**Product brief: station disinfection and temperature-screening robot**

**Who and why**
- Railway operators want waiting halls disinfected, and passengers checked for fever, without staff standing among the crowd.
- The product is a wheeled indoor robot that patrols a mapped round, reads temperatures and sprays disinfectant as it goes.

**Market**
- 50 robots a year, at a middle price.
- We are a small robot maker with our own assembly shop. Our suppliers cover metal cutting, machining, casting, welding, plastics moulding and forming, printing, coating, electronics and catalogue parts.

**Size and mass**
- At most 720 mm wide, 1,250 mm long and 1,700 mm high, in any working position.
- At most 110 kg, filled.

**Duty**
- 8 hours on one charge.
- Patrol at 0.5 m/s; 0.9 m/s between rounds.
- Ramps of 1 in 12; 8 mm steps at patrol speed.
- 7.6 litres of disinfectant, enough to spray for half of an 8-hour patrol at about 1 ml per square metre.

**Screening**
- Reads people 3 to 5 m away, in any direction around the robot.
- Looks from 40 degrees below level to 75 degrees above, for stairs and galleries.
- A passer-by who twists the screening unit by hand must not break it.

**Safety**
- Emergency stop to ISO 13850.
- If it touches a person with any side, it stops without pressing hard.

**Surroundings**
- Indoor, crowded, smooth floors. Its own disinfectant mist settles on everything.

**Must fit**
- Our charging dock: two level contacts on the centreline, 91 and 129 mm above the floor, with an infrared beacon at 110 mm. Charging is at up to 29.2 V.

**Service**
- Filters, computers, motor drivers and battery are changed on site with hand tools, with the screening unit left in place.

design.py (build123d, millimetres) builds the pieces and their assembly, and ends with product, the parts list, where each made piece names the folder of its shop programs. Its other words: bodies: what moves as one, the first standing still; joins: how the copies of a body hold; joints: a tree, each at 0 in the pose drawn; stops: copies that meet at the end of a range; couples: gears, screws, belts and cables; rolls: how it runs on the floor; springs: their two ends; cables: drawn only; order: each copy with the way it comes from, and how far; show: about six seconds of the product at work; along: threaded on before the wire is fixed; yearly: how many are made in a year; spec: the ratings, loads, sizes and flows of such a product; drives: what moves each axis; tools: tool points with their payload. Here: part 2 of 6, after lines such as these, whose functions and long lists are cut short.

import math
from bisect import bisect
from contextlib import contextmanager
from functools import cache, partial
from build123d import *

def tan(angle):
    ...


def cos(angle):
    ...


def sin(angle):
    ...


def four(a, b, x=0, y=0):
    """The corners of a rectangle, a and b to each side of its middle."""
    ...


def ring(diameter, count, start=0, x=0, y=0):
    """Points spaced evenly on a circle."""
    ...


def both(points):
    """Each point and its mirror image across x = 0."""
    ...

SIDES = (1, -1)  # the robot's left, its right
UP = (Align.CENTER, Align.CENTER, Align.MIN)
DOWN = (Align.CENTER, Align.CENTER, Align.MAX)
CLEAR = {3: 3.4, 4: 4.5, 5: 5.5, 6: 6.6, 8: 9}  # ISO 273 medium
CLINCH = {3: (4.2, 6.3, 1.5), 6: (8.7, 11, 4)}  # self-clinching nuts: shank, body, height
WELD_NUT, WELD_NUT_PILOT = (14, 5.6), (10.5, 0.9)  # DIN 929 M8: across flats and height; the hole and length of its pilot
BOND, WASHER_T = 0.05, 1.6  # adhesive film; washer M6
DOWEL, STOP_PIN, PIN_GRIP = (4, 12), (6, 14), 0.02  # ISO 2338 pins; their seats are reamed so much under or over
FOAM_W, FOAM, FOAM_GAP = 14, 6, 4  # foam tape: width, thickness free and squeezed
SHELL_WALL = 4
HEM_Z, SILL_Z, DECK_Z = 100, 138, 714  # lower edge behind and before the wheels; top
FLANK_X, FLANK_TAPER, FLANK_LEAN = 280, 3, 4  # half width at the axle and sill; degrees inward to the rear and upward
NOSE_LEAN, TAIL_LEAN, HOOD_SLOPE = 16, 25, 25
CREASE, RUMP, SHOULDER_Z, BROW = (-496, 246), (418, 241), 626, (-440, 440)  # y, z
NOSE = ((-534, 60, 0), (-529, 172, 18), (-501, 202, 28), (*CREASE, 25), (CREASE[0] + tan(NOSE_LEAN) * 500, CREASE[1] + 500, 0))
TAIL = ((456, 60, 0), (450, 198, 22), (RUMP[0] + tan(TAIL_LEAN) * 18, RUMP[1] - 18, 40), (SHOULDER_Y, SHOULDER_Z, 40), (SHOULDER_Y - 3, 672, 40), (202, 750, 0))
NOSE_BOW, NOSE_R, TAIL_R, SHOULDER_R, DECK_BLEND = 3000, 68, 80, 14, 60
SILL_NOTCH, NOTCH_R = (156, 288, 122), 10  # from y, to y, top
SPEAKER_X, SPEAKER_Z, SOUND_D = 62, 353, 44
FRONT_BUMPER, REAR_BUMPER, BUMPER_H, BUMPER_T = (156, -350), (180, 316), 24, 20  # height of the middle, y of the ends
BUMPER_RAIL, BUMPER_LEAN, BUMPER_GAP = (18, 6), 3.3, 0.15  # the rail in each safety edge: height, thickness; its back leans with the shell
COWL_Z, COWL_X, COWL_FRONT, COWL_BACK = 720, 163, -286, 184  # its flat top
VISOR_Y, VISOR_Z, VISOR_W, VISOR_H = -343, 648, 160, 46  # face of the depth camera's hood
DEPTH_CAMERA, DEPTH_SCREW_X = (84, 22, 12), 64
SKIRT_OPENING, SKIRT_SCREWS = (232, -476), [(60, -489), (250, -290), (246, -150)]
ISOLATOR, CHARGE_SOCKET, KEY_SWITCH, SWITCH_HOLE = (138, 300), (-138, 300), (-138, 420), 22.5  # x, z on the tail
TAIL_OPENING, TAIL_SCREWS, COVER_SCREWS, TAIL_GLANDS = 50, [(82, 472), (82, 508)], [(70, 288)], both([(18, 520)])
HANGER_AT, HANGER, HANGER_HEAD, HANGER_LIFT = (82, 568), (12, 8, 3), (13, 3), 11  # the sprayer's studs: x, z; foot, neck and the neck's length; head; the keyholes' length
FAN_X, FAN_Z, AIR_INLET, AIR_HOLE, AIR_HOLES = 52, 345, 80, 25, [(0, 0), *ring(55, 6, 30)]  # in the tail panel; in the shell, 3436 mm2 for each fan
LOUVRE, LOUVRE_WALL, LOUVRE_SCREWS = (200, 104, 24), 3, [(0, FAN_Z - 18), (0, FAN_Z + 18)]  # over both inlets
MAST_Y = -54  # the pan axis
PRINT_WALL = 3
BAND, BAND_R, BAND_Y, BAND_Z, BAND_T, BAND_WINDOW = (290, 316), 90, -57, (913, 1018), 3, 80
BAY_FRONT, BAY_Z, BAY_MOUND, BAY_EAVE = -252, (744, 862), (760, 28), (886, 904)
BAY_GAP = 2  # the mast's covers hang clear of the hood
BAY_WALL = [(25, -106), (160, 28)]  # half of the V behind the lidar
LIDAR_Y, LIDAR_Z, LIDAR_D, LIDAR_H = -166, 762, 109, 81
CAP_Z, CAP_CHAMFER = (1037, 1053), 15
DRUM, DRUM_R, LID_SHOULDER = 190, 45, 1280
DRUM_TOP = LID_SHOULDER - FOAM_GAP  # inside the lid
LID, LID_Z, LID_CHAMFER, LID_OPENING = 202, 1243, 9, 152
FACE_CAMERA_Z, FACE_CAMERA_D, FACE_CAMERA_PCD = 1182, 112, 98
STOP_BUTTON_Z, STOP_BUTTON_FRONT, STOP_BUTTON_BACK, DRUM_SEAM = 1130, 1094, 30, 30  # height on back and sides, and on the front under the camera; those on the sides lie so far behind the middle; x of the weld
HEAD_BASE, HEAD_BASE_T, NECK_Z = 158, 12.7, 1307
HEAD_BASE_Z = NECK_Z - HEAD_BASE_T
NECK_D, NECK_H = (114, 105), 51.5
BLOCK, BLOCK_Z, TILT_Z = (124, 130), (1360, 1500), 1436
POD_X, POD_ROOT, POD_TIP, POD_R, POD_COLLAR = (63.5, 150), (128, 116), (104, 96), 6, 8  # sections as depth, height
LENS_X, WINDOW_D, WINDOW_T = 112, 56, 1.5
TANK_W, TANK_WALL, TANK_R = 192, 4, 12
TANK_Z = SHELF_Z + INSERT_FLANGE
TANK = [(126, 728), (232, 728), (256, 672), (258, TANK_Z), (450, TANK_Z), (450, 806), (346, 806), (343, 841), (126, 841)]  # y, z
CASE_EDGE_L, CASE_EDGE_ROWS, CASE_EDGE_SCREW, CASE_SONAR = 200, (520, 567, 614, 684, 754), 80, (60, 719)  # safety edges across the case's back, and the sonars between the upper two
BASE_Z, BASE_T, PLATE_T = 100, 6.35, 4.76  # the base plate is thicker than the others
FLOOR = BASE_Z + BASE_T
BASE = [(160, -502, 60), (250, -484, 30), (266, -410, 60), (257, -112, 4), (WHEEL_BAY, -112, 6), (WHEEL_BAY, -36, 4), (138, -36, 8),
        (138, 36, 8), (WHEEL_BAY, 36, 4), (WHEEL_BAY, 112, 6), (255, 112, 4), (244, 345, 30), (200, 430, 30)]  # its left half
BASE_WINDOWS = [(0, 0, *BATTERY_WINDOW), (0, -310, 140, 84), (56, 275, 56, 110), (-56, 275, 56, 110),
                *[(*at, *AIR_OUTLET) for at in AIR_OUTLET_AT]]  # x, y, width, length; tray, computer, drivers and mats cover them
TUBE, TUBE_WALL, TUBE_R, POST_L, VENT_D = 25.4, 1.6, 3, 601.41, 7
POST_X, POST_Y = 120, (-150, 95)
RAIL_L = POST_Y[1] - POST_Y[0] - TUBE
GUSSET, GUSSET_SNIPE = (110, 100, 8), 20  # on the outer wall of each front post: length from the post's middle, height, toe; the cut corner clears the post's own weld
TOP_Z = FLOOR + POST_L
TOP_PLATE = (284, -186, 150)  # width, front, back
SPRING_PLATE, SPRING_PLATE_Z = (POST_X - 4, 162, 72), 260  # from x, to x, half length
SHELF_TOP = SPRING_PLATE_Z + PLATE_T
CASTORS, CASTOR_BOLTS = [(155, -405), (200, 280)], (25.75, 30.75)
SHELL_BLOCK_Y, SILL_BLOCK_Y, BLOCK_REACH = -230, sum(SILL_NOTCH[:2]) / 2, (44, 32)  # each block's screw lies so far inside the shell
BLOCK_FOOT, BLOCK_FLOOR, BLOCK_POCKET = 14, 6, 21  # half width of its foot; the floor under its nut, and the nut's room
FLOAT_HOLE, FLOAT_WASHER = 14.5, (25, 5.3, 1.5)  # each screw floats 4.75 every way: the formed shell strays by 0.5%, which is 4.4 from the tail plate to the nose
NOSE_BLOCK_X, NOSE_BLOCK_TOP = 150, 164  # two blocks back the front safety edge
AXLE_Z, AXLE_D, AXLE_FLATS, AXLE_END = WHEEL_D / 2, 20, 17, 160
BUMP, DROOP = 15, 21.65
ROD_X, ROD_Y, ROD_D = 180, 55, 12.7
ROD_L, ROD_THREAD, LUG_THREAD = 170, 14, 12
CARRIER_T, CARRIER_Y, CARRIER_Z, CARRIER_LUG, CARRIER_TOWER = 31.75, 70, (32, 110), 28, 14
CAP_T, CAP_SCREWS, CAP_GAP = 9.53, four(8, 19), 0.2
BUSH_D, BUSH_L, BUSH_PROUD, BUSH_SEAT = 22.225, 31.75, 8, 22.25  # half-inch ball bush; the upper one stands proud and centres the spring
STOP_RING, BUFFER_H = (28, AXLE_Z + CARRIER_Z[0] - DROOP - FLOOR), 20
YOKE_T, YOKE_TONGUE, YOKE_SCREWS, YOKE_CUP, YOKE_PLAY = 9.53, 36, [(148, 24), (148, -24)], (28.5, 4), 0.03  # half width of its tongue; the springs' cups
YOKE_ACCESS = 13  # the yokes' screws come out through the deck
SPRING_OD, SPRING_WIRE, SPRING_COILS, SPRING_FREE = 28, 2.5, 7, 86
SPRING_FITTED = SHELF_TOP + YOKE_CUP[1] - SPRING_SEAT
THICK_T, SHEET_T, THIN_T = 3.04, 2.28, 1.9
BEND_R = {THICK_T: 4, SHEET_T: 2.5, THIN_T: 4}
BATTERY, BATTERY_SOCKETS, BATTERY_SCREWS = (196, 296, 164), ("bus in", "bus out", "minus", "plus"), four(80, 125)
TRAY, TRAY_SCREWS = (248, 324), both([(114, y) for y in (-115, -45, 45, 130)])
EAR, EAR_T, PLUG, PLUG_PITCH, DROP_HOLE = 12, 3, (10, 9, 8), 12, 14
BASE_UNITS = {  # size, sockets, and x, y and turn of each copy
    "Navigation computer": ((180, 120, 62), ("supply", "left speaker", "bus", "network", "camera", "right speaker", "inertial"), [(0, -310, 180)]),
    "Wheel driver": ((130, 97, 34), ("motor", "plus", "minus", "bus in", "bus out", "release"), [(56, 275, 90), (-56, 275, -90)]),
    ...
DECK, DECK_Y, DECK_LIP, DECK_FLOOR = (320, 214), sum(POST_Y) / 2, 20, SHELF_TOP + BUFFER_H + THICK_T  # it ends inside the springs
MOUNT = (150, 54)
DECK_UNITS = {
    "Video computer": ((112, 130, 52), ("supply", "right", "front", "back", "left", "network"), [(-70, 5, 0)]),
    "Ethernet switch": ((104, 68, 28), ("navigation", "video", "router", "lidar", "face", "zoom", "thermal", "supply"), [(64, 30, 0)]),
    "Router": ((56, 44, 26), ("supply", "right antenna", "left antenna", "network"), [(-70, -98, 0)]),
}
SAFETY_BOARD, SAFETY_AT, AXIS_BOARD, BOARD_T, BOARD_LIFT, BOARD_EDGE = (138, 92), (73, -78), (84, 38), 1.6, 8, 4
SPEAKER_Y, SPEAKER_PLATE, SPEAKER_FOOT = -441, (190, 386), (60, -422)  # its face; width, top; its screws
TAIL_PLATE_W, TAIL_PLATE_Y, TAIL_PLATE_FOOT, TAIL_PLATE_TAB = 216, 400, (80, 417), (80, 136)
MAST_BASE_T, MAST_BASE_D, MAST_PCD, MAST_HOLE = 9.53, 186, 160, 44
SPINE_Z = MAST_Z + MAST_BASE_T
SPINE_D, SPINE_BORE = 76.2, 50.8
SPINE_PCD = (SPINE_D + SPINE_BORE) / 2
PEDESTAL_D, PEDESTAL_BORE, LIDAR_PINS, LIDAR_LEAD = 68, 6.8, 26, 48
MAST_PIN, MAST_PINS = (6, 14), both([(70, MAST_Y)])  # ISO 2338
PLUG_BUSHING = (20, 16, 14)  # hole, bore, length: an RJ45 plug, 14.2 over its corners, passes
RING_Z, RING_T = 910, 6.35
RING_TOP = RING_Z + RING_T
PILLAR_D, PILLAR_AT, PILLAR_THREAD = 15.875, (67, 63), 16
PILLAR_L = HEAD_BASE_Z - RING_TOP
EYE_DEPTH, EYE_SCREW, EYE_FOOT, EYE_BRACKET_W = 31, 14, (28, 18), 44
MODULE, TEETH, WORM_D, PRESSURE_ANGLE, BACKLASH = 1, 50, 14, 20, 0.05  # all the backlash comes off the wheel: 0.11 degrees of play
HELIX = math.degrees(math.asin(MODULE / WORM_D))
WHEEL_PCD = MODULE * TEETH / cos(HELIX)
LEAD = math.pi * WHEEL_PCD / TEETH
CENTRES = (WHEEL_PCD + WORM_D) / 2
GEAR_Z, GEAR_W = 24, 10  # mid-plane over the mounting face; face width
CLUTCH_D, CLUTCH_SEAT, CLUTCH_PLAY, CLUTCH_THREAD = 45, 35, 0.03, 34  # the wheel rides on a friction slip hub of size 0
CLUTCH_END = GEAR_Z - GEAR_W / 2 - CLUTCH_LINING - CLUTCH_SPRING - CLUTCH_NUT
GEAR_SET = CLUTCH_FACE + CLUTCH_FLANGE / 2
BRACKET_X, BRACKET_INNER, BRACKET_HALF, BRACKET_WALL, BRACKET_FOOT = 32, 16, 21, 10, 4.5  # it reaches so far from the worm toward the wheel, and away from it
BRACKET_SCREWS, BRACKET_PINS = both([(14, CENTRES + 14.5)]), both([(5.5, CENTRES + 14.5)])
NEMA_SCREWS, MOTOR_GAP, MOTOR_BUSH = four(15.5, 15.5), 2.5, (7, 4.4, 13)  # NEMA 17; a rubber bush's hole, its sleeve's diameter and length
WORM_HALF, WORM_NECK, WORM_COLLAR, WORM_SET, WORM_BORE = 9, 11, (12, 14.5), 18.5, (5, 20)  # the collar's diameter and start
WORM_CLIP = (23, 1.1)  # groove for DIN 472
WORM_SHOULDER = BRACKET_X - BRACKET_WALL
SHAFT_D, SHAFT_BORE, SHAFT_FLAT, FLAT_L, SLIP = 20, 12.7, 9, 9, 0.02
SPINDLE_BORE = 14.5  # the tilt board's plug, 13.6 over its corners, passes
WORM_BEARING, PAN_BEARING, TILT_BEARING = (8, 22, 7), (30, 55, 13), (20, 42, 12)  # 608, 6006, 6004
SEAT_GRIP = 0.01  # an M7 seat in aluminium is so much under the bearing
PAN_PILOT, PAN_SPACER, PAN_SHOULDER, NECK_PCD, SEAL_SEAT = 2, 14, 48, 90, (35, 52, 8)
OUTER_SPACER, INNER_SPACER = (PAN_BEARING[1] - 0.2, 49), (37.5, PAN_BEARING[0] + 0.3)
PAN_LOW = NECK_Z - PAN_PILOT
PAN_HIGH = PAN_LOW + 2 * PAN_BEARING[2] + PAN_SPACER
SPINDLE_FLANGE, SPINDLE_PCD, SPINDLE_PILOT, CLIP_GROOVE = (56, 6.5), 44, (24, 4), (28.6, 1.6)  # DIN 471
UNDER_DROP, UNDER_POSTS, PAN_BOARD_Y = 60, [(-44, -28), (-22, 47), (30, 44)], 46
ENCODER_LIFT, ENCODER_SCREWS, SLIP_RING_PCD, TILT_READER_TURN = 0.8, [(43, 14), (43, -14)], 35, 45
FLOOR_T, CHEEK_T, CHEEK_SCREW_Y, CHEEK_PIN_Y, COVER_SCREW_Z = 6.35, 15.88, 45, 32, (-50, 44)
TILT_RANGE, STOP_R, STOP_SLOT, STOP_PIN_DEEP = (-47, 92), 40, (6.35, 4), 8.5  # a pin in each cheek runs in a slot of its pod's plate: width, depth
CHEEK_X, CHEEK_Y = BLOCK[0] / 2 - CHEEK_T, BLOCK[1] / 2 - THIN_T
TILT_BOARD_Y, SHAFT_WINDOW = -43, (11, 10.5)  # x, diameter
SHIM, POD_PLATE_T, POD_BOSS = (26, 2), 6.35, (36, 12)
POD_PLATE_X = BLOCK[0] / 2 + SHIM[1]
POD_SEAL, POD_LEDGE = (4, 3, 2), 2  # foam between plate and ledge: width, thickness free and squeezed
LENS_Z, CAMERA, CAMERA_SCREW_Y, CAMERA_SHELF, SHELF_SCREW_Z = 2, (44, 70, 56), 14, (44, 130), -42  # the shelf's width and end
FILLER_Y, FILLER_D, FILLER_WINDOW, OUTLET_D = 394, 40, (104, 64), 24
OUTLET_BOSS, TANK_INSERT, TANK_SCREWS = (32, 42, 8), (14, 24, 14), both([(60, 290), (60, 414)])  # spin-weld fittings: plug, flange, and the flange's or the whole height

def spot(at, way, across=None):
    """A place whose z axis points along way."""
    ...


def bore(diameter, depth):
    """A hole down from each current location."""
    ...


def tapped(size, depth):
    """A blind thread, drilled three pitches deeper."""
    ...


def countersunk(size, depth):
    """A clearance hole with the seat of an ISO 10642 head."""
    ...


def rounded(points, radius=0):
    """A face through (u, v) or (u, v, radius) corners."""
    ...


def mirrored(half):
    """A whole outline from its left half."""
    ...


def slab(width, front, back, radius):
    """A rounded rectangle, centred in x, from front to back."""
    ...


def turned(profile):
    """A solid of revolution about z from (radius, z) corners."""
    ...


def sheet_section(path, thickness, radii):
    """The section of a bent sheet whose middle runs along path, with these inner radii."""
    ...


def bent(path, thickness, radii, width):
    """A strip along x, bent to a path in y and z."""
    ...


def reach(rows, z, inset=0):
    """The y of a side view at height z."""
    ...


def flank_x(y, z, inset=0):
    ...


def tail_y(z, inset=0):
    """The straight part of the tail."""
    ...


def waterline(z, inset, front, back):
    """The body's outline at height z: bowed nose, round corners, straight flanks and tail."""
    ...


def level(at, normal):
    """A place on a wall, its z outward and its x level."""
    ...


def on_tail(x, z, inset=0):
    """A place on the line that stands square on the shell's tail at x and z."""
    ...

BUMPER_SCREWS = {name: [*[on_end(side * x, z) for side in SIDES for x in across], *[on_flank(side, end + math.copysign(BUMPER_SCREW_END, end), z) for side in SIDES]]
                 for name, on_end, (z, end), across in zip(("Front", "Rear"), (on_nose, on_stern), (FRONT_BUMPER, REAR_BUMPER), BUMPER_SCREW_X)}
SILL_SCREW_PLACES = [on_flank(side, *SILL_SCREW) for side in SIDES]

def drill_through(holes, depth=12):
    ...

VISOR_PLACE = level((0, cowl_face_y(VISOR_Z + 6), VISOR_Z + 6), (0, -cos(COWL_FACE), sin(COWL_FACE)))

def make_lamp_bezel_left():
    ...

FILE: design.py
def make_lamp_bezel_right():
    with BuildPart() as bezel:
        add(mirror(make_lamp_bezel_left(), Plane.YZ, mode=Mode.PRIVATE))
    return bezel.part


def make_sensor_hood():
    """Its face lies on z = 0 and looks along +z."""
    cowl = Plane(level((0, VISOR_Y, VISOR_Z), (0, -1, 0)).inverse() * VISOR_PLACE * Pos(Z=BOND))
    with BuildPart() as hood:
        loft([slab(VISOR_W, -VISOR_H / 2, VISOR_H / 2, 7), Plane.XY.offset(-56) * slab(VISOR_W + 22, -VISOR_H / 2 - 14, VISOR_H / 2 + 32, 14)], ruled=True)
        fillet(hood.edges().group_by(Axis.Z)[-1], 2)
        loft([Plane.XY.offset(-3) * slab(VISOR_W - 12, 6 - VISOR_H / 2, VISOR_H / 2 - 4, 4), Plane.XY.offset(-56) * slab(VISOR_W + 10, -VISOR_H / 2 - 8, VISOR_H / 2 + 26, 10)], ruled=True, mode=Mode.SUBTRACT)
        split(bisect_by=cowl)
        with BuildSketch():
            SlotOverall(DEPTH_CAMERA[0] + 0.6, DEPTH_CAMERA[1] + 0.6)
            with GridLocations(2 * DEPTH_SCREW_X, 0, 2, 1):
                Circle(CLEAR[3] / 2)
        extrude(amount=-4, mode=Mode.SUBTRACT)
    return hood.part


def edge_sections(lean=0, gap=0):
    """A safety edge's rail and its rubber of D section; x points away from a wall that leans so far."""
    def back(y, out=0):
        return gap + out - y * tan(lean), y

    half, thick, lip = BUMPER_RAIL[0] / 2, BUMPER_RAIL[1], BUMPER_H / 2
    rail = [back(-half), back(-half, thick), back(half, thick), back(half)]
    return {"rail": rounded(rail), "rubber": rounded([back(-lip), (BUMPER_T, -lip, 8), (BUMPER_T, lip, 8), back(lip), *rail[::-1]])}


def make_bumper(name, part):
    """The rail or the rubber of the edge that is laid round one end of the body."""
    z, end = FRONT_BUMPER if name == "Front" else REAR_BUMPER
    line = waterline(z, 0, reach(NOSE, z), reach(TAIL, z))
    keep = Pos(0, end + math.copysign(300, end), z) * Solid.make_box(800, 600, 20, Plane((-400, -300, -10)))
    path = Wire((line & keep).edges())
    start, way = path @ 0, path % 0
    out = Vector(way.Y, -way.X) * math.copysign(1, way.Y * start.X)
    with BuildPart(mode=Mode.PRIVATE) as edge:
        sweep(Plane(start, out, out.cross(Vector(0, 0, 1))) * edge_sections(BUMPER_LEAN, BUMPER_GAP)[part], path)
        if part == "rail":
            drill_through([(place, 4) for place in BUMPER_SCREWS[name]])
    return edge.part


def make_case_edge(part):
    """It lies along y on z = 0."""
    with BuildPart(mode=Mode.PRIVATE) as edge:
        extrude(Plane((0, 0, 0), (0, 0, 1), (0, 1, 0)) * edge_sections()[part], CASE_EDGE_L / 2, both=True)
        if part == "rail":
            drill_through([(Pos(0, side * CASE_EDGE_SCREW), 4) for side in SIDES])
    return edge.part


# ======== Mast covers ========

BAND_FRONT, BAND_BACK = BAND_Y - BAND[1] / 2, BAND_Y + BAND[1] / 2
BAY_BOSSES = four(135, 50, 0, BAND_Y)


def band_outline(z, inset=0, front=BAND_FRONT):
    return Plane.XY.offset(z) * slab(BAND[0] - 2 * inset, front + inset, BAND_BACK - inset, BAND_R - inset)


def drum_outline(z, width):
    return Plane.XY.offset(z) * slab(width, MAST_Y - width / 2, MAST_Y + width / 2, DRUM_R + (width - DRUM) / 2)


def bay_form(inset):
    """Foot, column and eave as one solid, with the lidar's bay cut from it."""
    (x0, y0), (x1, y1) = BAY_WALL
    shift = inset * math.hypot(1, (y1 - y0) / (x1 - x0))
    floor, roof = BAY_Z[0] - inset, BAY_Z[1] + inset
    with BuildPart(mode=Mode.PRIVATE) as bay:
        extrude(Plane.XY.offset(floor) * rounded(mirrored([(x0 + inset - shift, y0 + inset, 30), (x1, y1 + shift), (x1, BAY_FRONT - 20)])), roof - floor)
        loft([band_outline(floor, inset + 1.5, BAY_FRONT), band_outline(BAY_MOUND[0] - inset, inset / 2 + BAY_MOUND[1], BAY_FRONT)], ruled=True, mode=Mode.SUBTRACT)
    with BuildPart(mode=Mode.PRIVATE) as form:
        foot = COWL_Z + BAY_GAP - inset
        extrude(band_outline(foot, inset, BAY_FRONT), BAY_EAVE[0] - inset - foot)
        loft([band_outline(BAY_EAVE[0] - inset, inset, BAY_FRONT), band_outline(BAY_EAVE[1] - inset, inset)], ruled=True)
        extrude(band_outline(BAY_EAVE[1] - inset, inset), BAND_Z[0] - BAY_EAVE[1] + 2 * inset)
        add(bay.part, mode=Mode.SUBTRACT)
    return form.part


def make_lidar_bay():
    with BuildPart() as bay:
        add(bay_form(0))
        add(bay_form(PRINT_WALL), mode=Mode.SUBTRACT)
        with Locations((0, LIDAR_Y, BAY_MOUND[0] + 1)):
            bore(LIDAR_D + 2, 12)
        with Locations(*[(x, y, RING_Z) for x, y in BAY_BOSSES]):
            Cylinder(8, RING_Z - BAY_Z[1] - 1, align=DOWN)
            bore(3.3, 14)
    return bay.part


BAND_SEAM = 48
BAND_PATH = [(BAND_SEAM + 0.15, BAND_BACK - BAND_T / 2), *[(i * (BAND[0] - BAND_T) / 2, BAND_Y + j * (BAND[1] - BAND_T) / 2) for i, j in ((1, 1), (1, -1), (-1, -1), (-1, 1))], (BAND_SEAM - 0.15, BAND_BACK - BAND_T / 2)]
BAND_EYES = [level((i * BAND[0] / 2, BAND_Y + j * BAND[1] / 2, sum(BAND_Z) / 2), (i, j, 0)) for i, j in ((0, -1), (1, 0), (0, 1), (-1, 0))]


def make_camera_band():
    with BuildPart() as band:
        extrude(Plane.XY.offset(BAND_Z[0]) * sheet_section(BAND_PATH, BAND_T, [BAND_R - BAND_T] * 4), BAND_Z[1] - BAND_Z[0])
        with Locations(*BAND_EYES):
            bore(BAND_WINDOW, BAND_T)
    return band.part


def make_band_cap():
    inside, spigot = DRUM - 2 * SHEET_T - 0.6, BAND_T + 0.4
    with BuildPart() as cap:
        for inset, mode in ((0, Mode.ADD), (PRINT_WALL, Mode.SUBTRACT)):
            eave, floor = CAP_Z[0] - inset / 2, BAND_Z[1] + inset
            extrude(band_outline(floor, inset), eave - floor, mode=mode)
            loft([band_outline(eave, inset), band_outline(CAP_Z[1] - inset, CAP_CHAMFER + inset / 2)], ruled=True, mode=mode)
        extrude(band_outline(BAND_Z[1], spigot), -6)  # spigot inside the band
        extrude(band_outline(BAND_Z[1] - 6, spigot + PRINT_WALL), 12, mode=Mode.SUBTRACT)
        extrude(drum_outline(CAP_Z[1], inside), 10)  # spigot inside the drum
        extrude(drum_outline(CAP_Z[0], inside - 2 * PRINT_WALL), 40, mode=Mode.SUBTRACT)
    return cap.part


FACE_CAMERA_PLACE = level((0, MAST_Y - DRUM / 2, FACE_CAMERA_Z), (0, -1, 0))
STOP_PLACES = [level((0, MAST_Y + DRUM / 2, STOP_BUTTON_Z), (0, 1, 0)), *[level((side * DRUM / 2, MAST_Y + STOP_BUTTON_BACK, STOP_BUTTON_Z), (side, 0, 0)) for side in (-1, 1)],
               level((0, MAST_Y - DRUM / 2, STOP_BUTTON_FRONT), (0, -1, 0))]  # back, right, left, front
DRUM_CORNERS = [(i * (DRUM - SHEET_T) / 2, MAST_Y + j * (DRUM - SHEET_T) / 2) for i, j in ((1, 1), (1, -1), (-1, -1), (-1, 1))]
DRUM_PATH = [(DRUM_SEAM, DRUM_CORNERS[0][1]), *DRUM_CORNERS, (DRUM_SEAM, DRUM_CORNERS[0][1])]


def make_drum():
    with BuildPart() as drum:
        extrude(drum_outline(CAP_Z[1], DRUM), DRUM_TOP - CAP_Z[1])
        extrude(drum_outline(CAP_Z[1], DRUM - 2 * SHEET_T), DRUM_TOP - CAP_Z[1], mode=Mode.SUBTRACT)
        with Locations(FACE_CAMERA_PLACE):
            bore(24, SHEET_T)  # for the camera's lead
            with Locations(*ring(FACE_CAMERA_PCD, 3, 90)):
                bore(CLINCH[3][0], SHEET_T)
        with Locations(*STOP_PLACES):
            bore(SWITCH_HOLE, SHEET_T)
    return drum.part


def make_drum_lid():
    eave = HEAD_BASE_Z - LID_CHAMFER
    with BuildPart() as lid:
        loft([drum_outline(LID_Z, LID - 7), drum_outline(LID_Z + 4, LID), drum_outline(eave, LID), drum_outline(HEAD_BASE_Z, LID - 2 * LID_CHAMFER)], ruled=True)
        extrude(drum_outline(LID_Z, DRUM + 0.8), LID_SHOULDER - LID_Z, mode=Mode.SUBTRACT)
        extrude(drum_outline(LID_SHOULDER, DRUM - 2 * FOAM_W), HEAD_BASE_Z - PRINT_WALL - LID_SHOULDER, mode=Mode.SUBTRACT)
        extrude(Plane.XY.offset(LID_SHOULDER) * slab(LID_OPENING, MAST_Y - LID_OPENING / 2, MAST_Y + LID_OPENING / 2, 8), 20, mode=Mode.SUBTRACT)
    return lid.part


# ======== Pods: about the tilt axis ========

POD_TAPER = math.degrees(math.atan((POD_ROOT[0] - POD_TIP[0]) / 2 / (POD_X[1] - POD_X[0] - POD_COLLAR)))
POD_SCREW_X, POD_SCREW_Y = POD_PLATE_X + POD_PLATE_T / 2, 36  # two above and two below hold the shell on its seal all round
POD_PORTS = {1: {"Fill lamp": (82, -36, 12), "Light sensor": (80, -20, 5), "Status lamp": (83, 41, 4)}, -1: {"Air sensor": (82, -38, 6)}}  # x, z, diameter
PORT_DEPTH = 7  # of what sits in them


def on_pod(side, x, z):
    return level((side * x, -POD_ROOT[0] / 2 + tan(POD_TAPER) * (x - POD_X[0] - POD_COLLAR), z), (side * sin(POD_TAPER), -cos(POD_TAPER), 0))


def pod_screws(side):
    return [spot((side * POD_SCREW_X, y, z), (0, 0, z)) for y, z in four(POD_SCREW_Y, POD_ROOT[1] / 2)]


def pod_shell(side):
    def section(x, size, inset, radius=None):
        return Plane.YZ.offset(side * x) * slab(size[0] - 2 * inset, inset - size[1] / 2, size[1] / 2 - inset, radius or POD_R - inset)

    with BuildPart(mode=Mode.PRIVATE) as pod:
        for inset, mode in ((0, Mode.ADD), (PRINT_WALL, Mode.SUBTRACT)):
            loft([section(POD_X[0], POD_ROOT, inset), section(POD_X[0] + POD_COLLAR, POD_ROOT, inset), section(POD_X[1] - inset, POD_TIP, inset)], ruled=True, mode=mode)
            if not inset:
                fillet(pod.edges().group_by(Axis.X)[-1 if side > 0 else 0], 2.5)
        ledge = POD_PLATE_X + POD_PLATE_T + POD_SEAL[2]  # for the seal
        extrude(section(ledge, POD_ROOT, PRINT_WALL / 2) - section(ledge, POD_ROOT, PRINT_WALL + POD_SEAL[0], 2), side * POD_LEDGE)
        with Locations(on_pod(side, LENS_X, LENS_Z)):
            bore(WINDOW_D + 0.4, WINDOW_T)
            bore(WINDOW_D - 8, 5)
        for x, z, diameter in POD_PORTS[side].values():
            with Locations(on_pod(side, x, z)):
                bore(diameter, 5)
        with Locations(*pod_screws(side)):
            bore(CLEAR[3], 4)
    return pod.part

def make_pod_shell_left():
    return pod_shell(1)


def make_pod_shell_right():
    return pod_shell(-1)


# ======== Tank ========

def tank_form(inset):
    with BuildPart(mode=Mode.PRIVATE) as form:
        with BuildSketch(Plane.YZ):
            add(rounded(TANK, TANK_R))
            if inset:
                offset(amount=-inset)
        extrude(amount=TANK_W / 2 - inset, both=True)
        ends = form.faces().filter_by(Axis.X)
        fillet([e for f in ends for e in f.edges()], 8 - inset)
    return form.part


FILLER_PLACE, BOSS_PLACE = Pos(0, FILLER_Y, TANK[5][1]), Pos(0, FILLER_Y, TANK_Z) * Rot(X=180)
TANK_INSERT_PLACES = [Pos(x, y, TANK_Z) * Rot(X=180) for x, y in TANK_SCREWS]
TANK_HOLES = [(FILLER_PLACE, FILLER_D), (BOSS_PLACE, OUTLET_BOSS[0]), *[(place, TANK_INSERT[0]) for place in TANK_INSERT_PLACES]]


def make_tank():
    with BuildPart() as tank:
        add(tank_form(0))
        add(tank_form(TANK_WALL), mode=Mode.SUBTRACT)
        drill_through(TANK_HOLES, 6)
    return tank.part


# ======== Frame ========

def plate(outline, thickness, holes, windows=()):
    """A flat plate from z = 0 with (diameter, points) holes; a diameter that is in PITCH is a thread."""
    with BuildPart(mode=Mode.PRIVATE) as flat:
        with BuildSketch():
            add(outline)
            for x, y, width, length in windows:
                with Locations((x, y)):
                    RectangleRounded(width, length, min(12, width / 3, length / 3), mode=Mode.SUBTRACT)
            for diameter, points in holes:
                with Locations(*points):
                    Circle(diameter / 2, mode=Mode.SUBTRACT)
        extrude(amount=thickness)
    return flat.part


def plan(place, points):
    """Points of a place, as x and y outside it."""
    return [tuple((place * Pos(*point)).position)[:2] for point in points]


def ears(size):
    """The screws of a housing that has an ear at each end."""
    return four((size[0] + EAR) / 2, size[1] / 2 - 16) if size[1] > 60 else both([((size[0] + EAR) / 2, 0)])


def feet(size, edge=8):
    return four(size[0] / 2 - edge, size[1] / 2 - edge)


def standing(units, z):
    return {name: [Pos(x, y, z) * Rot(Z=turn) for x, y, turn in copies] for name, (_, _, copies) in units.items()}


def on_sill(side, y):
    """Where the inside of a flank meets the level of the base plate; x points outward."""
    return Pos(side * flank_x(y, FLOOR, SHELL_WALL + BOND), y, FLOOR) * Rot(Z=90 + side * (FLANK_TAPER - 90))


NOSE_RAKE = (NOSE[1][0] - NOSE[0][0]) / (NOSE[1][1] - NOSE[0][1])


def on_bow(side):
    """Where the inside of the nose meets the level of the base plate; x points outward."""
    turn = side * math.degrees(math.asin(NOSE_BLOCK_X / NOSE_BOW))
    return Pos(side * NOSE_BLOCK_X, reach(NOSE, FLOOR, SHELL_WALL + 2 * BOND) + NOSE_BOW * (1 - cos(turn)), FLOOR) * Rot(Z=turn - 90)


BLOCKS = {  # places, and how far inward the screw lies
    "Shell block": ([on_sill(side, SHELL_BLOCK_Y) for side in SIDES], BLOCK_REACH[0]),
    "Sill block": ([on_sill(side, SILL_BLOCK_Y) for side in SIDES], BLOCK_REACH[1]),
    "Nose block": ([on_bow(side) for side in SIDES], BLOCK_REACH[0]),
}
UNIT_PLACES = standing(BASE_UNITS, FLOOR) | standing(DECK_UNITS, DECK_FLOOR)
BASE_UNIT_SCREWS = [point for name, (size, _, _) in BASE_UNITS.items() for place in UNIT_PLACES[name] for point in plan(place, ears(size))]
DECK_UNIT_SCREWS = [point for name, (size, _, _) in DECK_UNITS.items() for place in UNIT_PLACES[name] for point in plan(place, ears(size))]
POSTS = both([(POST_X, y) for y in POST_Y])
CASTOR_HOLES = [point for x, y in both(CASTORS) for point in four(*CASTOR_BOLTS, x, y)]
BLOCK_SCREWS = [plan(place, [(-inward, 0)])[0] for places, inward in BLOCKS.values() for place in places]
MAST_SCREWS = ring(MAST_PCD, 4, 45, 0, MAST_Y)
SPINE_SCREWS = ring(SPINE_PCD, 4, 45, 0, MAST_Y)


def make_base_plate():
    return plate(rounded(mirrored(BASE)), BASE_T, [
        (CLEAR[8], CASTOR_HOLES), (CLEAR[6], four(ROD_X, ROD_Y)), (FLOAT_HOLE, BLOCK_SCREWS), (VENT_D, POSTS), (DROP_HOLE, [at[:2] for at in BASE_UNITS["Drop sensor"][2]]),
        (5, both([*SKIRT_SCREWS, SPEAKER_FOOT, TAIL_PLATE_FOOT]) + TRAY_SCREWS), (4, BASE_UNIT_SCREWS)], BASE_WINDOWS)


def square_tube(length):
    with BuildPart(mode=Mode.PRIVATE) as tube:
        with BuildSketch():
            RectangleRounded(TUBE, TUBE, TUBE_R)
            RectangleRounded(TUBE - 2 * TUBE_WALL, TUBE - 2 * TUBE_WALL, TUBE_R - TUBE_WALL, mode=Mode.SUBTRACT)
        extrude(amount=length)
    return tube.part


def make_post():
    return square_tube(POST_L)


def make_rail():
    with BuildPart() as rail:
        add(square_tube(RAIL_L))
        with Locations(spot((0, -TUBE / 2, RAIL_L / 2), (0, -1, 0))):  # vent for welding
            bore(3.5, TUBE_WALL)
    return rail.part


def make_gusset():
    length, height, toe = GUSSET
    return plate(rounded([(0, GUSSET_SNIPE), (GUSSET_SNIPE, 0), (length, 0), (length, toe, 3), (TUBE / 2, height, 3), (0, height, 3)]), PLATE_T, [])


def make_spring_plate():
    inner, outer, half = SPRING_PLATE
    mounts = [(MOUNT[0], side * MOUNT[1]) for side in SIDES]
    return plate(rounded([(inner, -half, 3), (outer, -half, 8), (outer, half, 8), (inner, half, 3)]), PLATE_T, [(6, mounts + YOKE_SCREWS)])


def make_top_plate():
    return plate(slab(*TOP_PLATE, 16), PLATE_T, [
        (SPINE_PCD + 20, [(0, MAST_Y)]), (14, [(0, LIDAR_Y)]), (PLUG_BUSHING[0], [(LIDAR_LEAD, LIDAR_Y)]), (WELD_NUT_PILOT[0], MAST_SCREWS),
        (MAST_PIN[0] + PIN_GRIP, MAST_PINS), (5, both([TAIL_PLATE_TAB]))], [(0, 80, 150, 60)])


def sill_section(points, lean=tan(FLANK_LEAN) * cos(FLANK_TAPER)):
    """A block's section; x is measured from the leaning inside of the shell where a third value says so."""
    return Plane.XZ * rounded([(x - (lean * z if leans else 0), z) for x, z, leans in points])


def nut_seat(inward):
    """A bonding nut lies on the block's floor, so the screw squeezes the floor and pulls on nothing."""
    with Locations((-inward, 0, BLOCK_FLOOR)):
        Cylinder(BLOCK_POCKET / 2, 100, align=UP, mode=Mode.SUBTRACT)
        bore(CLEAR[5], BLOCK_FLOOR)


def make_shell_block():
    inward, sill = BLOCK_REACH[0], SILL_Z - FLOOR + 3
    with BuildPart() as block:
        extrude(sill_section([(-inward - BLOCK_FOOT, 0, False), (-inward + BLOCK_FOOT, 0, False), (0, sill, True), (0, sill + 50, True), (-6, sill + 50, True), (-inward - BLOCK_FOOT, 16, False)]), BLOCK_FOOT, both=True)
        extrude(sill_section([(-4, sill, True), (0, sill, True), (0, sill + 50, True), (-4, sill + 50, True)]), 40, both=True)
        nut_seat(inward)
    return block.part


def make_nose_block():
    inward, sill, top = BLOCK_REACH[0], SILL_Z - FLOOR + 3, NOSE_BLOCK_TOP - FLOOR
    with BuildPart() as block:
        extrude(sill_section([(-inward - BLOCK_FOOT, 0, False), (-inward + BLOCK_FOOT, 0, False), (-3, sill - 3, True), (0, sill, True), (0, top, True), (-8, top, True), (-inward - BLOCK_FOOT, 16, False)], NOSE_RAKE), 16, both=True)
        nut_seat(inward)
    return block.part


def make_sill_block():
    inward, half, top, hem = BLOCK_REACH[1], (SILL_NOTCH[1] - SILL_NOTCH[0]) / 2 - 1.5, SILL_NOTCH[2] - FLOOR - 1.5, HEM_Z - FLOOR
    with BuildPart() as block:
        extrude(sill_section([(-1, hem, True), (SHELL_WALL + 3, hem, True), (SHELL_WALL + 3, top, True), (-1, top, True)]), half, both=True)
        fillet(block.edges().filter_by(lambda e: abs(e.center().Z - top) < 0.1 and e.length < 20), NOTCH_R - 1.5)
        extrude(sill_section([(-4, hem, True), (0, hem, True), (0, top + 36, True), (-4, top + 36, True)]), half + 13, both=True)
        for side, place in zip(SIDES, SILL_SCREW_PLACES):  # a boss at each end, so that one block serves both flanks
            with Locations(on_sill(side, SILL_BLOCK_Y).inverse() * place * Pos(Z=-SHELL_WALL - 1)):
                Cylinder(5.5, 14, align=DOWN)
                Cylinder(3.3 / 2, 25, mode=Mode.SUBTRACT)
        extrude(sill_section([(-inward - BLOCK_FOOT, 0, False), (-2, 0, True), (-2, top + 30, True), (-inward - BLOCK_FOOT, 14, False)]), BLOCK_FOOT, both=True)
        nut_seat(inward)
    return block.part


# ======== Suspension: about the axle, in the plane of the rods ========

LUG_Z = CAP_GAP - AXLE_FLATS / 2
TOWER_Z = SHELF_TOP - BUFFER_H - BUMP - AXLE_Z


def carrier_outline():
    low, high = CARRIER_Z
    return rounded(mirrored([(CARRIER_LUG, LUG_Z, 2), (CARRIER_LUG, low, 10), (CARRIER_Y, low, 2), (CARRIER_Y, high, 2), (CARRIER_TOWER, high, 10), (CARRIER_TOWER, TOWER_Z, 2)]))


def carrier_window():
    return slab(64, CARRIER_Z[0] + 8, CARRIER_Z[1] - 14, 10)


def make_wheel_carrier():
    with BuildPart() as carrier:
        extrude(Plane.YZ * carrier_outline(), CARRIER_T / 2, both=True)
        extrude(Plane.YZ * carrier_window(), CARRIER_T, both=True, mode=Mode.SUBTRACT)
        with Locations((0, 0, AXLE_FLATS / 2)):
            Box(CARRIER_T, AXLE_D + 0.1, AXLE_D, align=DOWN, mode=Mode.SUBTRACT)
        with Locations(*[(0, side * ROD_Y, CARRIER_Z[1]) for side in SIDES]):
            bore(BUSH_SEAT, CARRIER_Z[1] - CARRIER_Z[0])
        with Locations(*[Pos(x, y, LUG_Z) * Rot(X=180) for x, y in CAP_SCREWS]):
            tapped(5, LUG_THREAD)
    return carrier.part


def make_axle_cap():
    return plate(slab(CARRIER_T, -CARRIER_LUG, CARRIER_LUG, 3), CAP_T, [(CLEAR[5], CAP_SCREWS)])


def tapped_rod(diameter, length, depth, ends):
    """Round bar with an M6 thread at each of these places."""
    with BuildPart(mode=Mode.PRIVATE) as rod:
        Cylinder(diameter / 2, length, align=UP)
        chamfer(rod.edges().filter_by(GeomType.CIRCLE), 0.5)
        with Locations(*ends):
            tapped(6, depth)
    return rod.part


def make_guide_rod():
    return tapped_rod(ROD_D, ROD_L, ROD_THREAD, [Rot(X=180)])


YOKE_RODS = [(ROD_X, side * ROD_Y) for side in SIDES]


def make_spring_yoke():
    """It is screwed on over the springs; the rods slide in it, so the frame's height needn't be true."""
    inner, outer, half = SPRING_PLATE[1] + 1, 2 * ROD_X - SPRING_PLATE[1] - 1, CARRIER_Y + 4
    edge = [(POST_X, YOKE_TONGUE, 4), (inner, YOKE_TONGUE, 6), (inner, half, 10), (outer, half, 10)]
    with BuildPart() as yoke:
        add(plate(rounded([*edge, *[(x, -y, r) for x, y, r in edge[::-1]]]), YOKE_T, [(ROD_D + YOKE_PLAY, YOKE_RODS), (6, [(ROD_X, 0)]), (CLEAR[6], YOKE_SCREWS)]))
        with Locations(*at_height(YOKE_RODS, 0, True)):
            bore(*YOKE_CUP)
    return yoke.part


def sleeve(outer, inner, length):
    with BuildPart(mode=Mode.PRIVATE) as tube:
        Cylinder(outer / 2, length, align=UP)
        Cylinder(inner / 2, length, align=UP, mode=Mode.SUBTRACT)
    return tube.part


def make_spring():
    return sleeve(SPRING_OD, SPRING_OD - 2 * SPRING_WIRE, SPRING_FITTED)


# ======== Bent brackets: each is a strip along x, given as its middle line, thickness, inner radii and width ========

def strip(path, thickness, width, radius=None):
    return path, thickness, [radius or BEND_R[thickness]] * (len(path) - 2), width


def pierce(thickness, *rows):
    """Rows of (diameter, places on a face of the sheet)."""
    for diameter, places in rows:
        with Locations(*places):
            bore(diameter, thickness)


def window(place, width, length, thickness):
    extrude(Plane(place) * slab(width, -length / 2, length / 2, 10), -thickness, mode=Mode.SUBTRACT)


def at_height(points, z, down=False):
    return [Pos(x, y, z) * Rot(X=180 * down) for x, y in points]


def make_battery_tray():
    return plate(slab(TRAY[0], -TRAY[1] / 2, TRAY[1] / 2, 12), THICK_T, [(CLEAR[5], TRAY_SCREWS), (CLEAR[6], BATTERY_SCREWS)])


DECK_EDGES = [DECK_Y - side * (DECK[1] - THICK_T) / 2 for side in SIDES]
DECK_STRIP = strip([(DECK_EDGES[0], DECK_LIP), (DECK_EDGES[0], -THICK_T / 2), (DECK_EDGES[1], -THICK_T / 2), (DECK_EDGES[1], DECK_LIP)], THICK_T, DECK[0])
DECK_MOUNTS = four(*MOUNT)
SAFETY_PLACE = Pos(*SAFETY_AT, DECK_FLOOR + BOARD_LIFT)


def make_electronics_deck():
    with BuildPart() as deck:
        add(bent(*DECK_STRIP))
        pierce(THICK_T, (CLEAR[6], at_height(DECK_MOUNTS, 0)), (YOKE_ACCESS, at_height(both(YOKE_SCREWS), 0)),
               (3, at_height(DECK_UNIT_SCREWS + plan(SAFETY_PLACE, feet(SAFETY_BOARD, BOARD_EDGE)), 0)))
    return deck.part


SPEAKER_STRIP = strip([(SPEAKER_FOOT[1] + 12, FLOOR + THICK_T / 2), (SPEAKER_Y + THICK_T / 2, FLOOR + THICK_T / 2), (SPEAKER_Y + THICK_T / 2, SPEAKER_PLATE[1])], THICK_T, SPEAKER_PLATE[0])
SPEAKER_PLACES = [level((side * SPEAKER_X, SPEAKER_Y, SPEAKER_Z), (0, -1, 0)) for side in SIDES]
SPEAKER_SCREWS = [place * Pos(*point) for place in SPEAKER_PLACES for point in four(21, 21)]


def make_speaker_bracket():
    with BuildPart() as bracket:
        add(bent(*SPEAKER_STRIP))
        pierce(THICK_T, (48, SPEAKER_PLACES), (3, SPEAKER_SCREWS), (CLEAR[5], at_height(both([SPEAKER_FOOT]), FLOOR + THICK_T)))
        window(level((0, SPEAKER_Y, 222), (0, -1, 0)), 110, 170, THICK_T)
    return bracket.part


TAIL_PLATE_FACE = SHELL_WALL + BOND  # as an inset
TAIL_PLATE_KNEE = RUMP[1] + (tail_y(RUMP[1], TAIL_PLATE_FACE + THICK_T / 2) - TAIL_PLATE_Y) / tan(TAIL_LEAN)
TAIL_STRIP = strip([(TAIL_PLATE_FOOT[1] + 11, FLOOR + THICK_T / 2), (TAIL_PLATE_Y, FLOOR + THICK_T / 2), (TAIL_PLATE_Y, TAIL_PLATE_KNEE),
                    (tail_y(TOP_Z - THICK_T / 2, TAIL_PLATE_FACE + THICK_T / 2), TOP_Z - THICK_T / 2), (TAIL_PLATE_TAB[1] - 12, TOP_Z - THICK_T / 2)], THICK_T, TAIL_PLATE_W)


FAN_PLACES = [on_tail(side * FAN_X, FAN_Z, TAIL_PLATE_FACE) for side in SIDES]
FAN_SCREWS = four(35.75, 35.75)
TAIL_NUTS = both([*TAIL_SCREWS, *COVER_SCREWS, HANGER_AT]) + LOUVRE_SCREWS  # all that hangs on the tail is screwed on from outside


def make_tail_plate():
    with BuildPart() as tail:
        add(bent(*TAIL_STRIP))
        pierce(THICK_T, (76, FAN_PLACES), (PLUG_BUSHING[0] + 4, [on_tail(x, z, TAIL_PLATE_FACE) for x, z in TAIL_GLANDS]),
               (CLINCH[6][0], [on_tail(x, z, TAIL_PLATE_FACE) for x, z in TAIL_NUTS]),
               (CLEAR[5], at_height(both([TAIL_PLATE_FOOT]), FLOOR + THICK_T) + at_height(both([TAIL_PLATE_TAB]), TOP_Z)))
        with Locations(*[place * Pos(*point) for place in FAN_PLACES for point in FAN_SCREWS]):
            countersunk(3, THICK_T)
        window(on_tail(0, 630, TAIL_PLATE_FACE), 140, 94, THICK_T)
        window(level((0, TAIL_PLATE_Y + THICK_T / 2, 190), (0, 1, 0)), 140, 96, THICK_T)
    return tail.part


# ======== Mast, inside ========

def make_mast_base():
    with BuildSketch() as outline:
        with Locations((0, MAST_Y)):
            Circle(MAST_BASE_D / 2)
        add(slab(PEDESTAL_D + 4, LIDAR_Y - PEDESTAL_D / 2 - 2, MAST_Y, 20))
        fillet(outline.vertices().filter_by(lambda v: abs(math.hypot(v.X, v.Y - MAST_Y) - MAST_BASE_D / 2) < 0.01 and v.Y < MAST_Y - 1), 6)
    return plate(outline.sketch, MAST_BASE_T, [(MAST_HOLE, [(0, MAST_Y)]), (CLEAR[6], [(0, LIDAR_Y)]), (CLEAR[8], MAST_SCREWS), (MAST_PIN[0] - PIN_GRIP, MAST_PINS), (CLEAR[6], SPINE_SCREWS)])


SPINE_L = RING_Z - SPINE_Z


def make_spine():
    with BuildPart() as spine:
        add(sleeve(SPINE_D, SPINE_BORE, SPINE_L))
        with Locations(*at_height(ring(SPINE_PCD, 4, 45), SPINE_L), *at_height(ring(SPINE_PCD, 4, 45), 0, True)):
            tapped(6, 17)
    return spine.part


PEDESTAL_H = LIDAR_Z - SPINE_Z
PEDESTAL = [(PEDESTAL_BORE / 2, 0), (PEDESTAL_D / 2 - 0.5, 0), (PEDESTAL_D / 2, 0.5), (PEDESTAL_D / 2, PEDESTAL_H - 0.5), (PEDESTAL_D / 2 - 0.5, PEDESTAL_H), (PEDESTAL_BORE / 2, PEDESTAL_H)]


def make_lidar_pedestal():
    with BuildPart() as pedestal:
        add(turned(PEDESTAL))
        with Locations(*at_height(both([(LIDAR_PINS, 0)]), PEDESTAL_H)):
            bore(4, 8)
            add(turned([(0, -9.6), (0.3, -9.6), (1.9, -8.65), (1.9, 0), (0, 0)]), mode=Mode.SUBTRACT)  # drilled for the reamer
    return pedestal.part


PILLARS = four(*PILLAR_AT, 0, MAST_Y)
EYE_Z = sum(BAND_Z) / 2 - RING_TOP
EYE_BRACKETS = [eye * Pos(0, -EYE_Z, -EYE_DEPTH) * Rot(X=-90) for eye in BAND_EYES]  # y points to the mast's middle
EYE_STRIP = strip([(EYE_FOOT[0], SHEET_T / 2), (SHEET_T / 2, SHEET_T / 2), (SHEET_T / 2, EYE_Z + 16)], SHEET_T, EYE_BRACKET_W)
EYE_FOOT_SCREWS = [point for place in EYE_BRACKETS for point in plan(place, both([(EYE_SCREW, EYE_FOOT[1])]))]


def make_ring_plate():
    inset = PRINT_WALL + 0.3
    return plate(band_outline(0, inset), RING_T, [
        (MAST_HOLE, [(0, MAST_Y)]), (CLEAR[6], SPINE_SCREWS + PILLARS), (CLEAR[4], BAY_BOSSES), (4, EYE_FOOT_SCREWS)],
        [(0, -126, 92, 44), *[(x, y, 52, 44) for x, y in both([(76, -162), (80, 50)])]])


def make_pillar():
    return tapped_rod(PILLAR_D, PILLAR_L, PILLAR_THREAD, [Pos(Z=PILLAR_L), Rot(X=180)])


def make_camera_bracket():
    with BuildPart() as bracket:
        add(bent(*EYE_STRIP))
        pierce(SHEET_T, (CLEAR[4], at_height(both([(EYE_SCREW, EYE_FOOT[1])]), SHEET_T)), (CLEAR[3], [level((side * EYE_SCREW, 0, EYE_Z), (0, -1, 0)) for side in SIDES]),
               (12, [level((0, 0, EYE_Z), (0, -1, 0))]))
    return bracket.part


# ======== Worm drive, the same for pan and tilt: the wheel turns about z, the mounting face is z = 0 ========

WORM_AT = spot((0, CENTRES, GEAR_Z), (1, 0, 0), (0, 0, 1))
MOTOR_AT = spot((BRACKET_X + MOTOR_GAP, CENTRES, GEAR_Z), (-1, 0, 0), (0, 1, 0))
MOTOR_SCREWS = [(x, y) for x, y in NEMA_SCREWS if y < 0]  # the two away from the wheel
WORM_END = WORM_SHOULDER + WORM_BEARING[2]
WORM_TIP, WORM_ROOT = WORM_D / 2 + MODULE, WORM_D / 2 - 1.25 * MODULE
WORM_FULL = WORM_HALF - (WORM_TIP - WORM_NECK / 2)  # beyond it the thread is chamfered, so that it ends in no feather edge
WORM_GAP = LEAD / 2 - 2.5 * MODULE * tan(PRESSURE_ANGLE)  # width of the groove's floor
WORM_LOW = [(WORM_BEARING[0] / 2 - 0.4, -WORM_END), (WORM_BEARING[0] / 2, 0.4 - WORM_END), (WORM_BEARING[0] / 2, -WORM_SHOULDER), (WORM_NECK / 2, -WORM_SHOULDER),
            (WORM_NECK / 2, -WORM_HALF), (WORM_TIP, -WORM_FULL)]
WORM_HIGH = [(WORM_TIP, WORM_FULL), (WORM_NECK / 2, WORM_HALF), (WORM_NECK / 2, WORM_COLLAR[1]), (WORM_COLLAR[0] / 2, WORM_COLLAR[1]), (WORM_COLLAR[0] / 2, WORM_SHOULDER),
             (WORM_BEARING[0] / 2, WORM_SHOULDER), (WORM_BEARING[0] / 2, WORM_END - 0.4), (WORM_BEARING[0] / 2 - 0.4, WORM_END)]


def make_worm():
    depth, turns = WORM_TIP + 0.3 - WORM_ROOT, math.ceil(WORM_HALF / LEAD) + 2
    flare = depth * tan(PRESSURE_ANGLE)
    with BuildPart(mode=Mode.PRIVATE) as groove:
        section = rounded([(WORM_ROOT, -WORM_GAP / 2), (WORM_ROOT + depth, -WORM_GAP / 2 - flare), (WORM_ROOT + depth, WORM_GAP / 2 + flare), (WORM_ROOT, WORM_GAP / 2)])
        sweep(Plane.XZ * section, Edge.make_helix(LEAD, LEAD, WORM_D / 2), is_frenet=True)
    with BuildPart(mode=Mode.PRIVATE) as thread:
        add(turned([(0, -WORM_HALF), *WORM_LOW[-2:], *WORM_HIGH[:2], (0, WORM_HALF)]))
        for k in range(-turns, turns - 1):
            add(Pos(Z=(k + 0.25) * LEAD) * groove.part, mode=Mode.SUBTRACT)
    with BuildPart() as worm:
        add(thread.part)
        add(turned([(0, -WORM_END), *WORM_LOW[:-1], (0, -WORM_HALF)]))
        add(turned([(0, WORM_HALF), *WORM_HIGH[1:], (0, WORM_END)]))
        with Locations((0, 0, WORM_END)):  # for the motor's shaft
            bore(*WORM_BORE)
        with Locations(spot((WORM_COLLAR[0] / 2, 0, WORM_SET), (1, 0, 0))):
            bore(3, WORM_COLLAR[0] / 2)
    return worm.part


def gear_section():
    """Involute teeth, one of them on +x."""
    pitch, pressure = WHEEL_PCD / 2, math.atan(tan(PRESSURE_ANGLE) / cos(HELIX))
    radii = (pitch - 1.25 * MODULE, pitch, pitch + MODULE)
    rolls = [math.acos(pitch * math.cos(pressure) / r) for r in radii]
    halves = [math.degrees((LEAD / 2 - BACKLASH) / WHEEL_PCD + math.tan(pressure) - pressure - math.tan(roll) + roll) for roll in rolls]
    edges, step = [], 360 / TEETH
    for k in range(TEETH):
        rising, falling, following = ([(r * cos(a * step + side * h), r * sin(a * step + side * h)) for r, h in zip(radii, halves)] for a, side in ((k, -1), (k, 1), (k + 1, -1)))
        edges += [Edge.make_three_point_arc(*rising), Edge.make_line(rising[2], falling[2]), Edge.make_three_point_arc(*falling[::-1]), Edge.make_line(falling[0], following[0])]
    return Face(Wire(edges))


def make_worm_wheel():
    """It is hobbed without a throat. The head turns with under 0.3 N m, and the slip hub lets go at 5."""
    twist, low = math.degrees(GEAR_W * tan(HELIX) / (WHEEL_PCD / 2)), GEAR_Z - GEAR_W / 2
    with BuildPart() as wheel:
        add(Solid.extrude_linear_with_rotation(Pos(Z=low) * Rot(Z=-twist / 2) * gear_section(), (0, 0, low), (0, 0, GEAR_W), twist))
        Cylinder(CLUTCH_SEAT / 2, 100, mode=Mode.SUBTRACT)
    return wheel.part


def make_worm_bracket():
    """The motor hangs on its shaft in the worm, its pilot free; two rubber bushes keep it from turning."""
    with BuildPart() as bracket:
        with Locations((0, CENTRES - BRACKET_INNER, 0)):
            Box(2 * BRACKET_X, BRACKET_INNER + BRACKET_HALF, GEAR_Z + BRACKET_HALF, align=(Align.CENTER, Align.MIN, Align.MIN))
        with Locations((0, CENTRES, BRACKET_FOOT)):
            Box(2 * WORM_SHOULDER, 50, 50, align=UP, mode=Mode.SUBTRACT)
        pierce(BRACKET_FOOT, (CLEAR[4], at_height(BRACKET_SCREWS, BRACKET_FOOT)), (DOWEL[0] + PIN_GRIP, at_height(BRACKET_PINS, BRACKET_FOOT)))
        with Locations(WORM_AT * Pos(Z=BRACKET_X)):
            bore(WORM_BEARING[1] - SEAT_GRIP, BRACKET_X + WORM_END)
            bore(17, 2 * BRACKET_X)
        with Locations(WORM_AT * Pos(Z=WORM_END + WORM_CLIP[1])):
            bore(*WORM_CLIP)
        pierce(BRACKET_WALL, (MOTOR_BUSH[0], [WORM_AT * Pos(x, y, z) for x, y in MOTOR_SCREWS for z in (BRACKET_X, -WORM_SHOULDER)]))  # the driver passes the far wall
    return bracket.part


# ======== Pan axis: z is the height over the floor ========

PAN_UNIT = Pos(0, MAST_Y, HEAD_BASE_Z) * Rot(X=180)

NECK_SCREWS = ring(NECK_PCD, 4, 45)
COUNTERBORE = (11, 6.5)  # for ISO 4762 M6
SPINDLE_END = HEAD_BASE_Z - UNDER_DROP + ENCODER_LIFT


def make_head_base():
    with BuildPart() as base:
        add(plate(slab(HEAD_BASE, -HEAD_BASE / 2, HEAD_BASE / 2, 10), HEAD_BASE_T, [
            (PAN_SHOULDER, [(0, 0)]), (CLEAR[6], NECK_SCREWS + four(*PILLAR_AT)), (4, UNDER_POSTS + plan(Rot(X=180), BRACKET_SCREWS)), (DOWEL[0] - PIN_GRIP, plan(Rot(X=180), BRACKET_PINS))]))
        with Locations((0, 0, HEAD_BASE_T)):  # the lower bearing is the neck's pilot
            bore(PAN_BEARING[1], PAN_PILOT)
        with Locations(*at_height(NECK_SCREWS, 0, True)):
            bore(*COUNTERBORE)
    return base.part


NECK_TOP, SEAL_TOP = NECK_Z + NECK_H, PAN_HIGH + SEAL_SEAT[2]
NECK_OUTSIDE = [(NECK_D[0] / 2, NECK_Z), (NECK_D[0] / 2, NECK_Z + 5), (NECK_D[1] / 2, NECK_TOP - 1), (NECK_D[1] / 2 - 1, NECK_TOP)]
NECK_SEAL_BORE = [(SPINDLE_FLANGE[0] / 2 + 1, NECK_TOP), (SPINDLE_FLANGE[0] / 2 + 1, SEAL_TOP), (SEAL_SEAT[1] / 2 + 0.4, SEAL_TOP), (SEAL_SEAT[1] / 2, SEAL_TOP - 0.6)]
NECK_SEAT = (PAN_BEARING[1] - SEAT_GRIP) / 2
NECK_BEARING_BORE = [(SEAL_SEAT[1] / 2, PAN_HIGH), (NECK_SEAT, PAN_HIGH), (NECK_SEAT, NECK_Z + 0.6), (NECK_SEAT + 0.6, NECK_Z)]


def make_neck():
    with BuildPart() as neck:
        add(turned(NECK_OUTSIDE + NECK_SEAL_BORE + NECK_BEARING_BORE))
        with Locations(*at_height(NECK_SCREWS, NECK_Z, True)):
            tapped(6, 16)
    return neck.part


def make_bearing_spacer():
    return sleeve(*OUTER_SPACER, PAN_SPACER)


def make_inner_spacer():
    return sleeve(*INNER_SPACER, PAN_SPACER)


FLANGE_Z, GEAR_SHOULDER = BLOCK_Z[0] - SPINDLE_FLANGE[1], HEAD_BASE_Z - CLUTCH_END
SPINDLE_LOW = [((SHAFT_D - SLIP) / 2 - 0.6, SPINDLE_END), ((SHAFT_D - SLIP) / 2, SPINDLE_END + 0.6), ((SHAFT_D - SLIP) / 2, GEAR_SHOULDER), (PAN_BEARING[0] / 2 - 0.8, GEAR_SHOULDER),
               (PAN_BEARING[0] / 2, GEAR_SHOULDER + 0.8), (PAN_BEARING[0] / 2, PAN_HIGH), (SEAL_SEAT[0] / 2 - 0.4, PAN_HIGH), (SEAL_SEAT[0] / 2, PAN_HIGH + 1.2),
               (SEAL_SEAT[0] / 2, FLANGE_Z), (SPINDLE_FLANGE[0] / 2, FLANGE_Z)]
SPINDLE_HIGH = [(SPINDLE_FLANGE[0] / 2, BLOCK_Z[0]), (SPINDLE_PILOT[0] / 2 - 0.02, BLOCK_Z[0]), (SPINDLE_PILOT[0] / 2 - 0.02, BLOCK_Z[0] + SPINDLE_PILOT[1] - 0.6),
                (SPINDLE_PILOT[0] / 2 - 0.62, BLOCK_Z[0] + SPINDLE_PILOT[1])]
SPINDLE_SCREWS = ring(SPINDLE_PCD, 4, 45)


def flat_for_set_screw(z):
    """A flat on the -x side of a shaft along z."""
    with Locations((-SHAFT_FLAT, 0, z)):
        Box(5, SHAFT_D, FLAT_L, align=(Align.MAX, Align.CENTER, Align.CENTER), mode=Mode.SUBTRACT)


def make_pan_spindle():
    with BuildPart() as spindle:
        add(turned([(SPINDLE_BORE / 2, SPINDLE_END), *SPINDLE_LOW, *SPINDLE_HIGH, (SPINDLE_BORE / 2, SPINDLE_HIGH[-1][1])]))
        add(Pos(Z=PAN_LOW - CLIP_GROOVE[1]) * sleeve(40, *CLIP_GROOVE), mode=Mode.SUBTRACT)
        flat_for_set_screw(HEAD_BASE_Z - GEAR_SET)
        pierce(SPINDLE_FLANGE[1], (4, at_height(SPINDLE_SCREWS, BLOCK_Z[0])))
    return spindle.part


SLIP_RING_SCREWS = ring(SLIP_RING_PCD, 3)
PAN_READER = Rot(Z=180)


def make_slip_ring_plate():
    back, half = PAN_BOARD_Y + AXIS_BOARD[1] / 2 + 3, AXIS_BOARD[0] / 2 + 4
    return plate(rounded([(-56, -38), (24, -28), (half, 20), (half, back), (-half, back), (-56, 20)], 8), THICK_T, [
        (SPINDLE_BORE + 1.5, [(0, 0)]), (CLEAR[4], UNDER_POSTS), (3, SLIP_RING_SCREWS + plan(PAN_READER, ENCODER_SCREWS) + plan(Pos(0, PAN_BOARD_Y), feet(AXIS_BOARD, BOARD_EDGE)))])


# ======== Head and pods ========

TILT = Pos(0, MAST_Y, TILT_Z)
TILT_UNIT = TILT * spot((-CHEEK_X, 0, 0), (1, 0, 0), (0, 0, -1))
CHEEK_PLACES = [TILT * spot((side * CHEEK_X, 0, 0), (side, 0, 0), (0, side, 0)) for side in SIDES]  # y up, z outward
TILT_READER = Rot(X=180) * Rot(Z=TILT_READER_TURN)  # on the left cheek
CHEEK_SCREWS, CHEEK_PINS = four(CHEEK_X + CHEEK_T / 2, CHEEK_SCREW_Y), four(CHEEK_X + CHEEK_T / 2, CHEEK_PIN_Y)
FRONT_DOWELS, REAR_DOWELS = [(x, y) for x, y in CHEEK_PINS if y < 0], [(x, y) for x, y in CHEEK_PINS if y > 0]
STOP_PINS = {side: (STOP_R * sin(side * sum(TILT_RANGE) / 2), STOP_R * cos(sum(TILT_RANGE) / 2)) for side in SIDES}  # a cheek has the seats for both sides
STOP_SWEEP = (TILT_RANGE[1] - TILT_RANGE[0]) / 2 - math.degrees((STOP_SLOT[0] - STOP_PIN[0]) / 2 / STOP_R)  # of the slot, to each side
CHEEK_LOW, CHEEK_HIGH = BLOCK_Z[0] + FLOOR_T - TILT_Z, BLOCK_Z[1] - THIN_T - TILT_Z
TILT_BOARD_PLACE = Pos(0, MAST_Y + TILT_BOARD_Y, BLOCK_Z[0] + FLOOR_T + BOARD_LIFT)
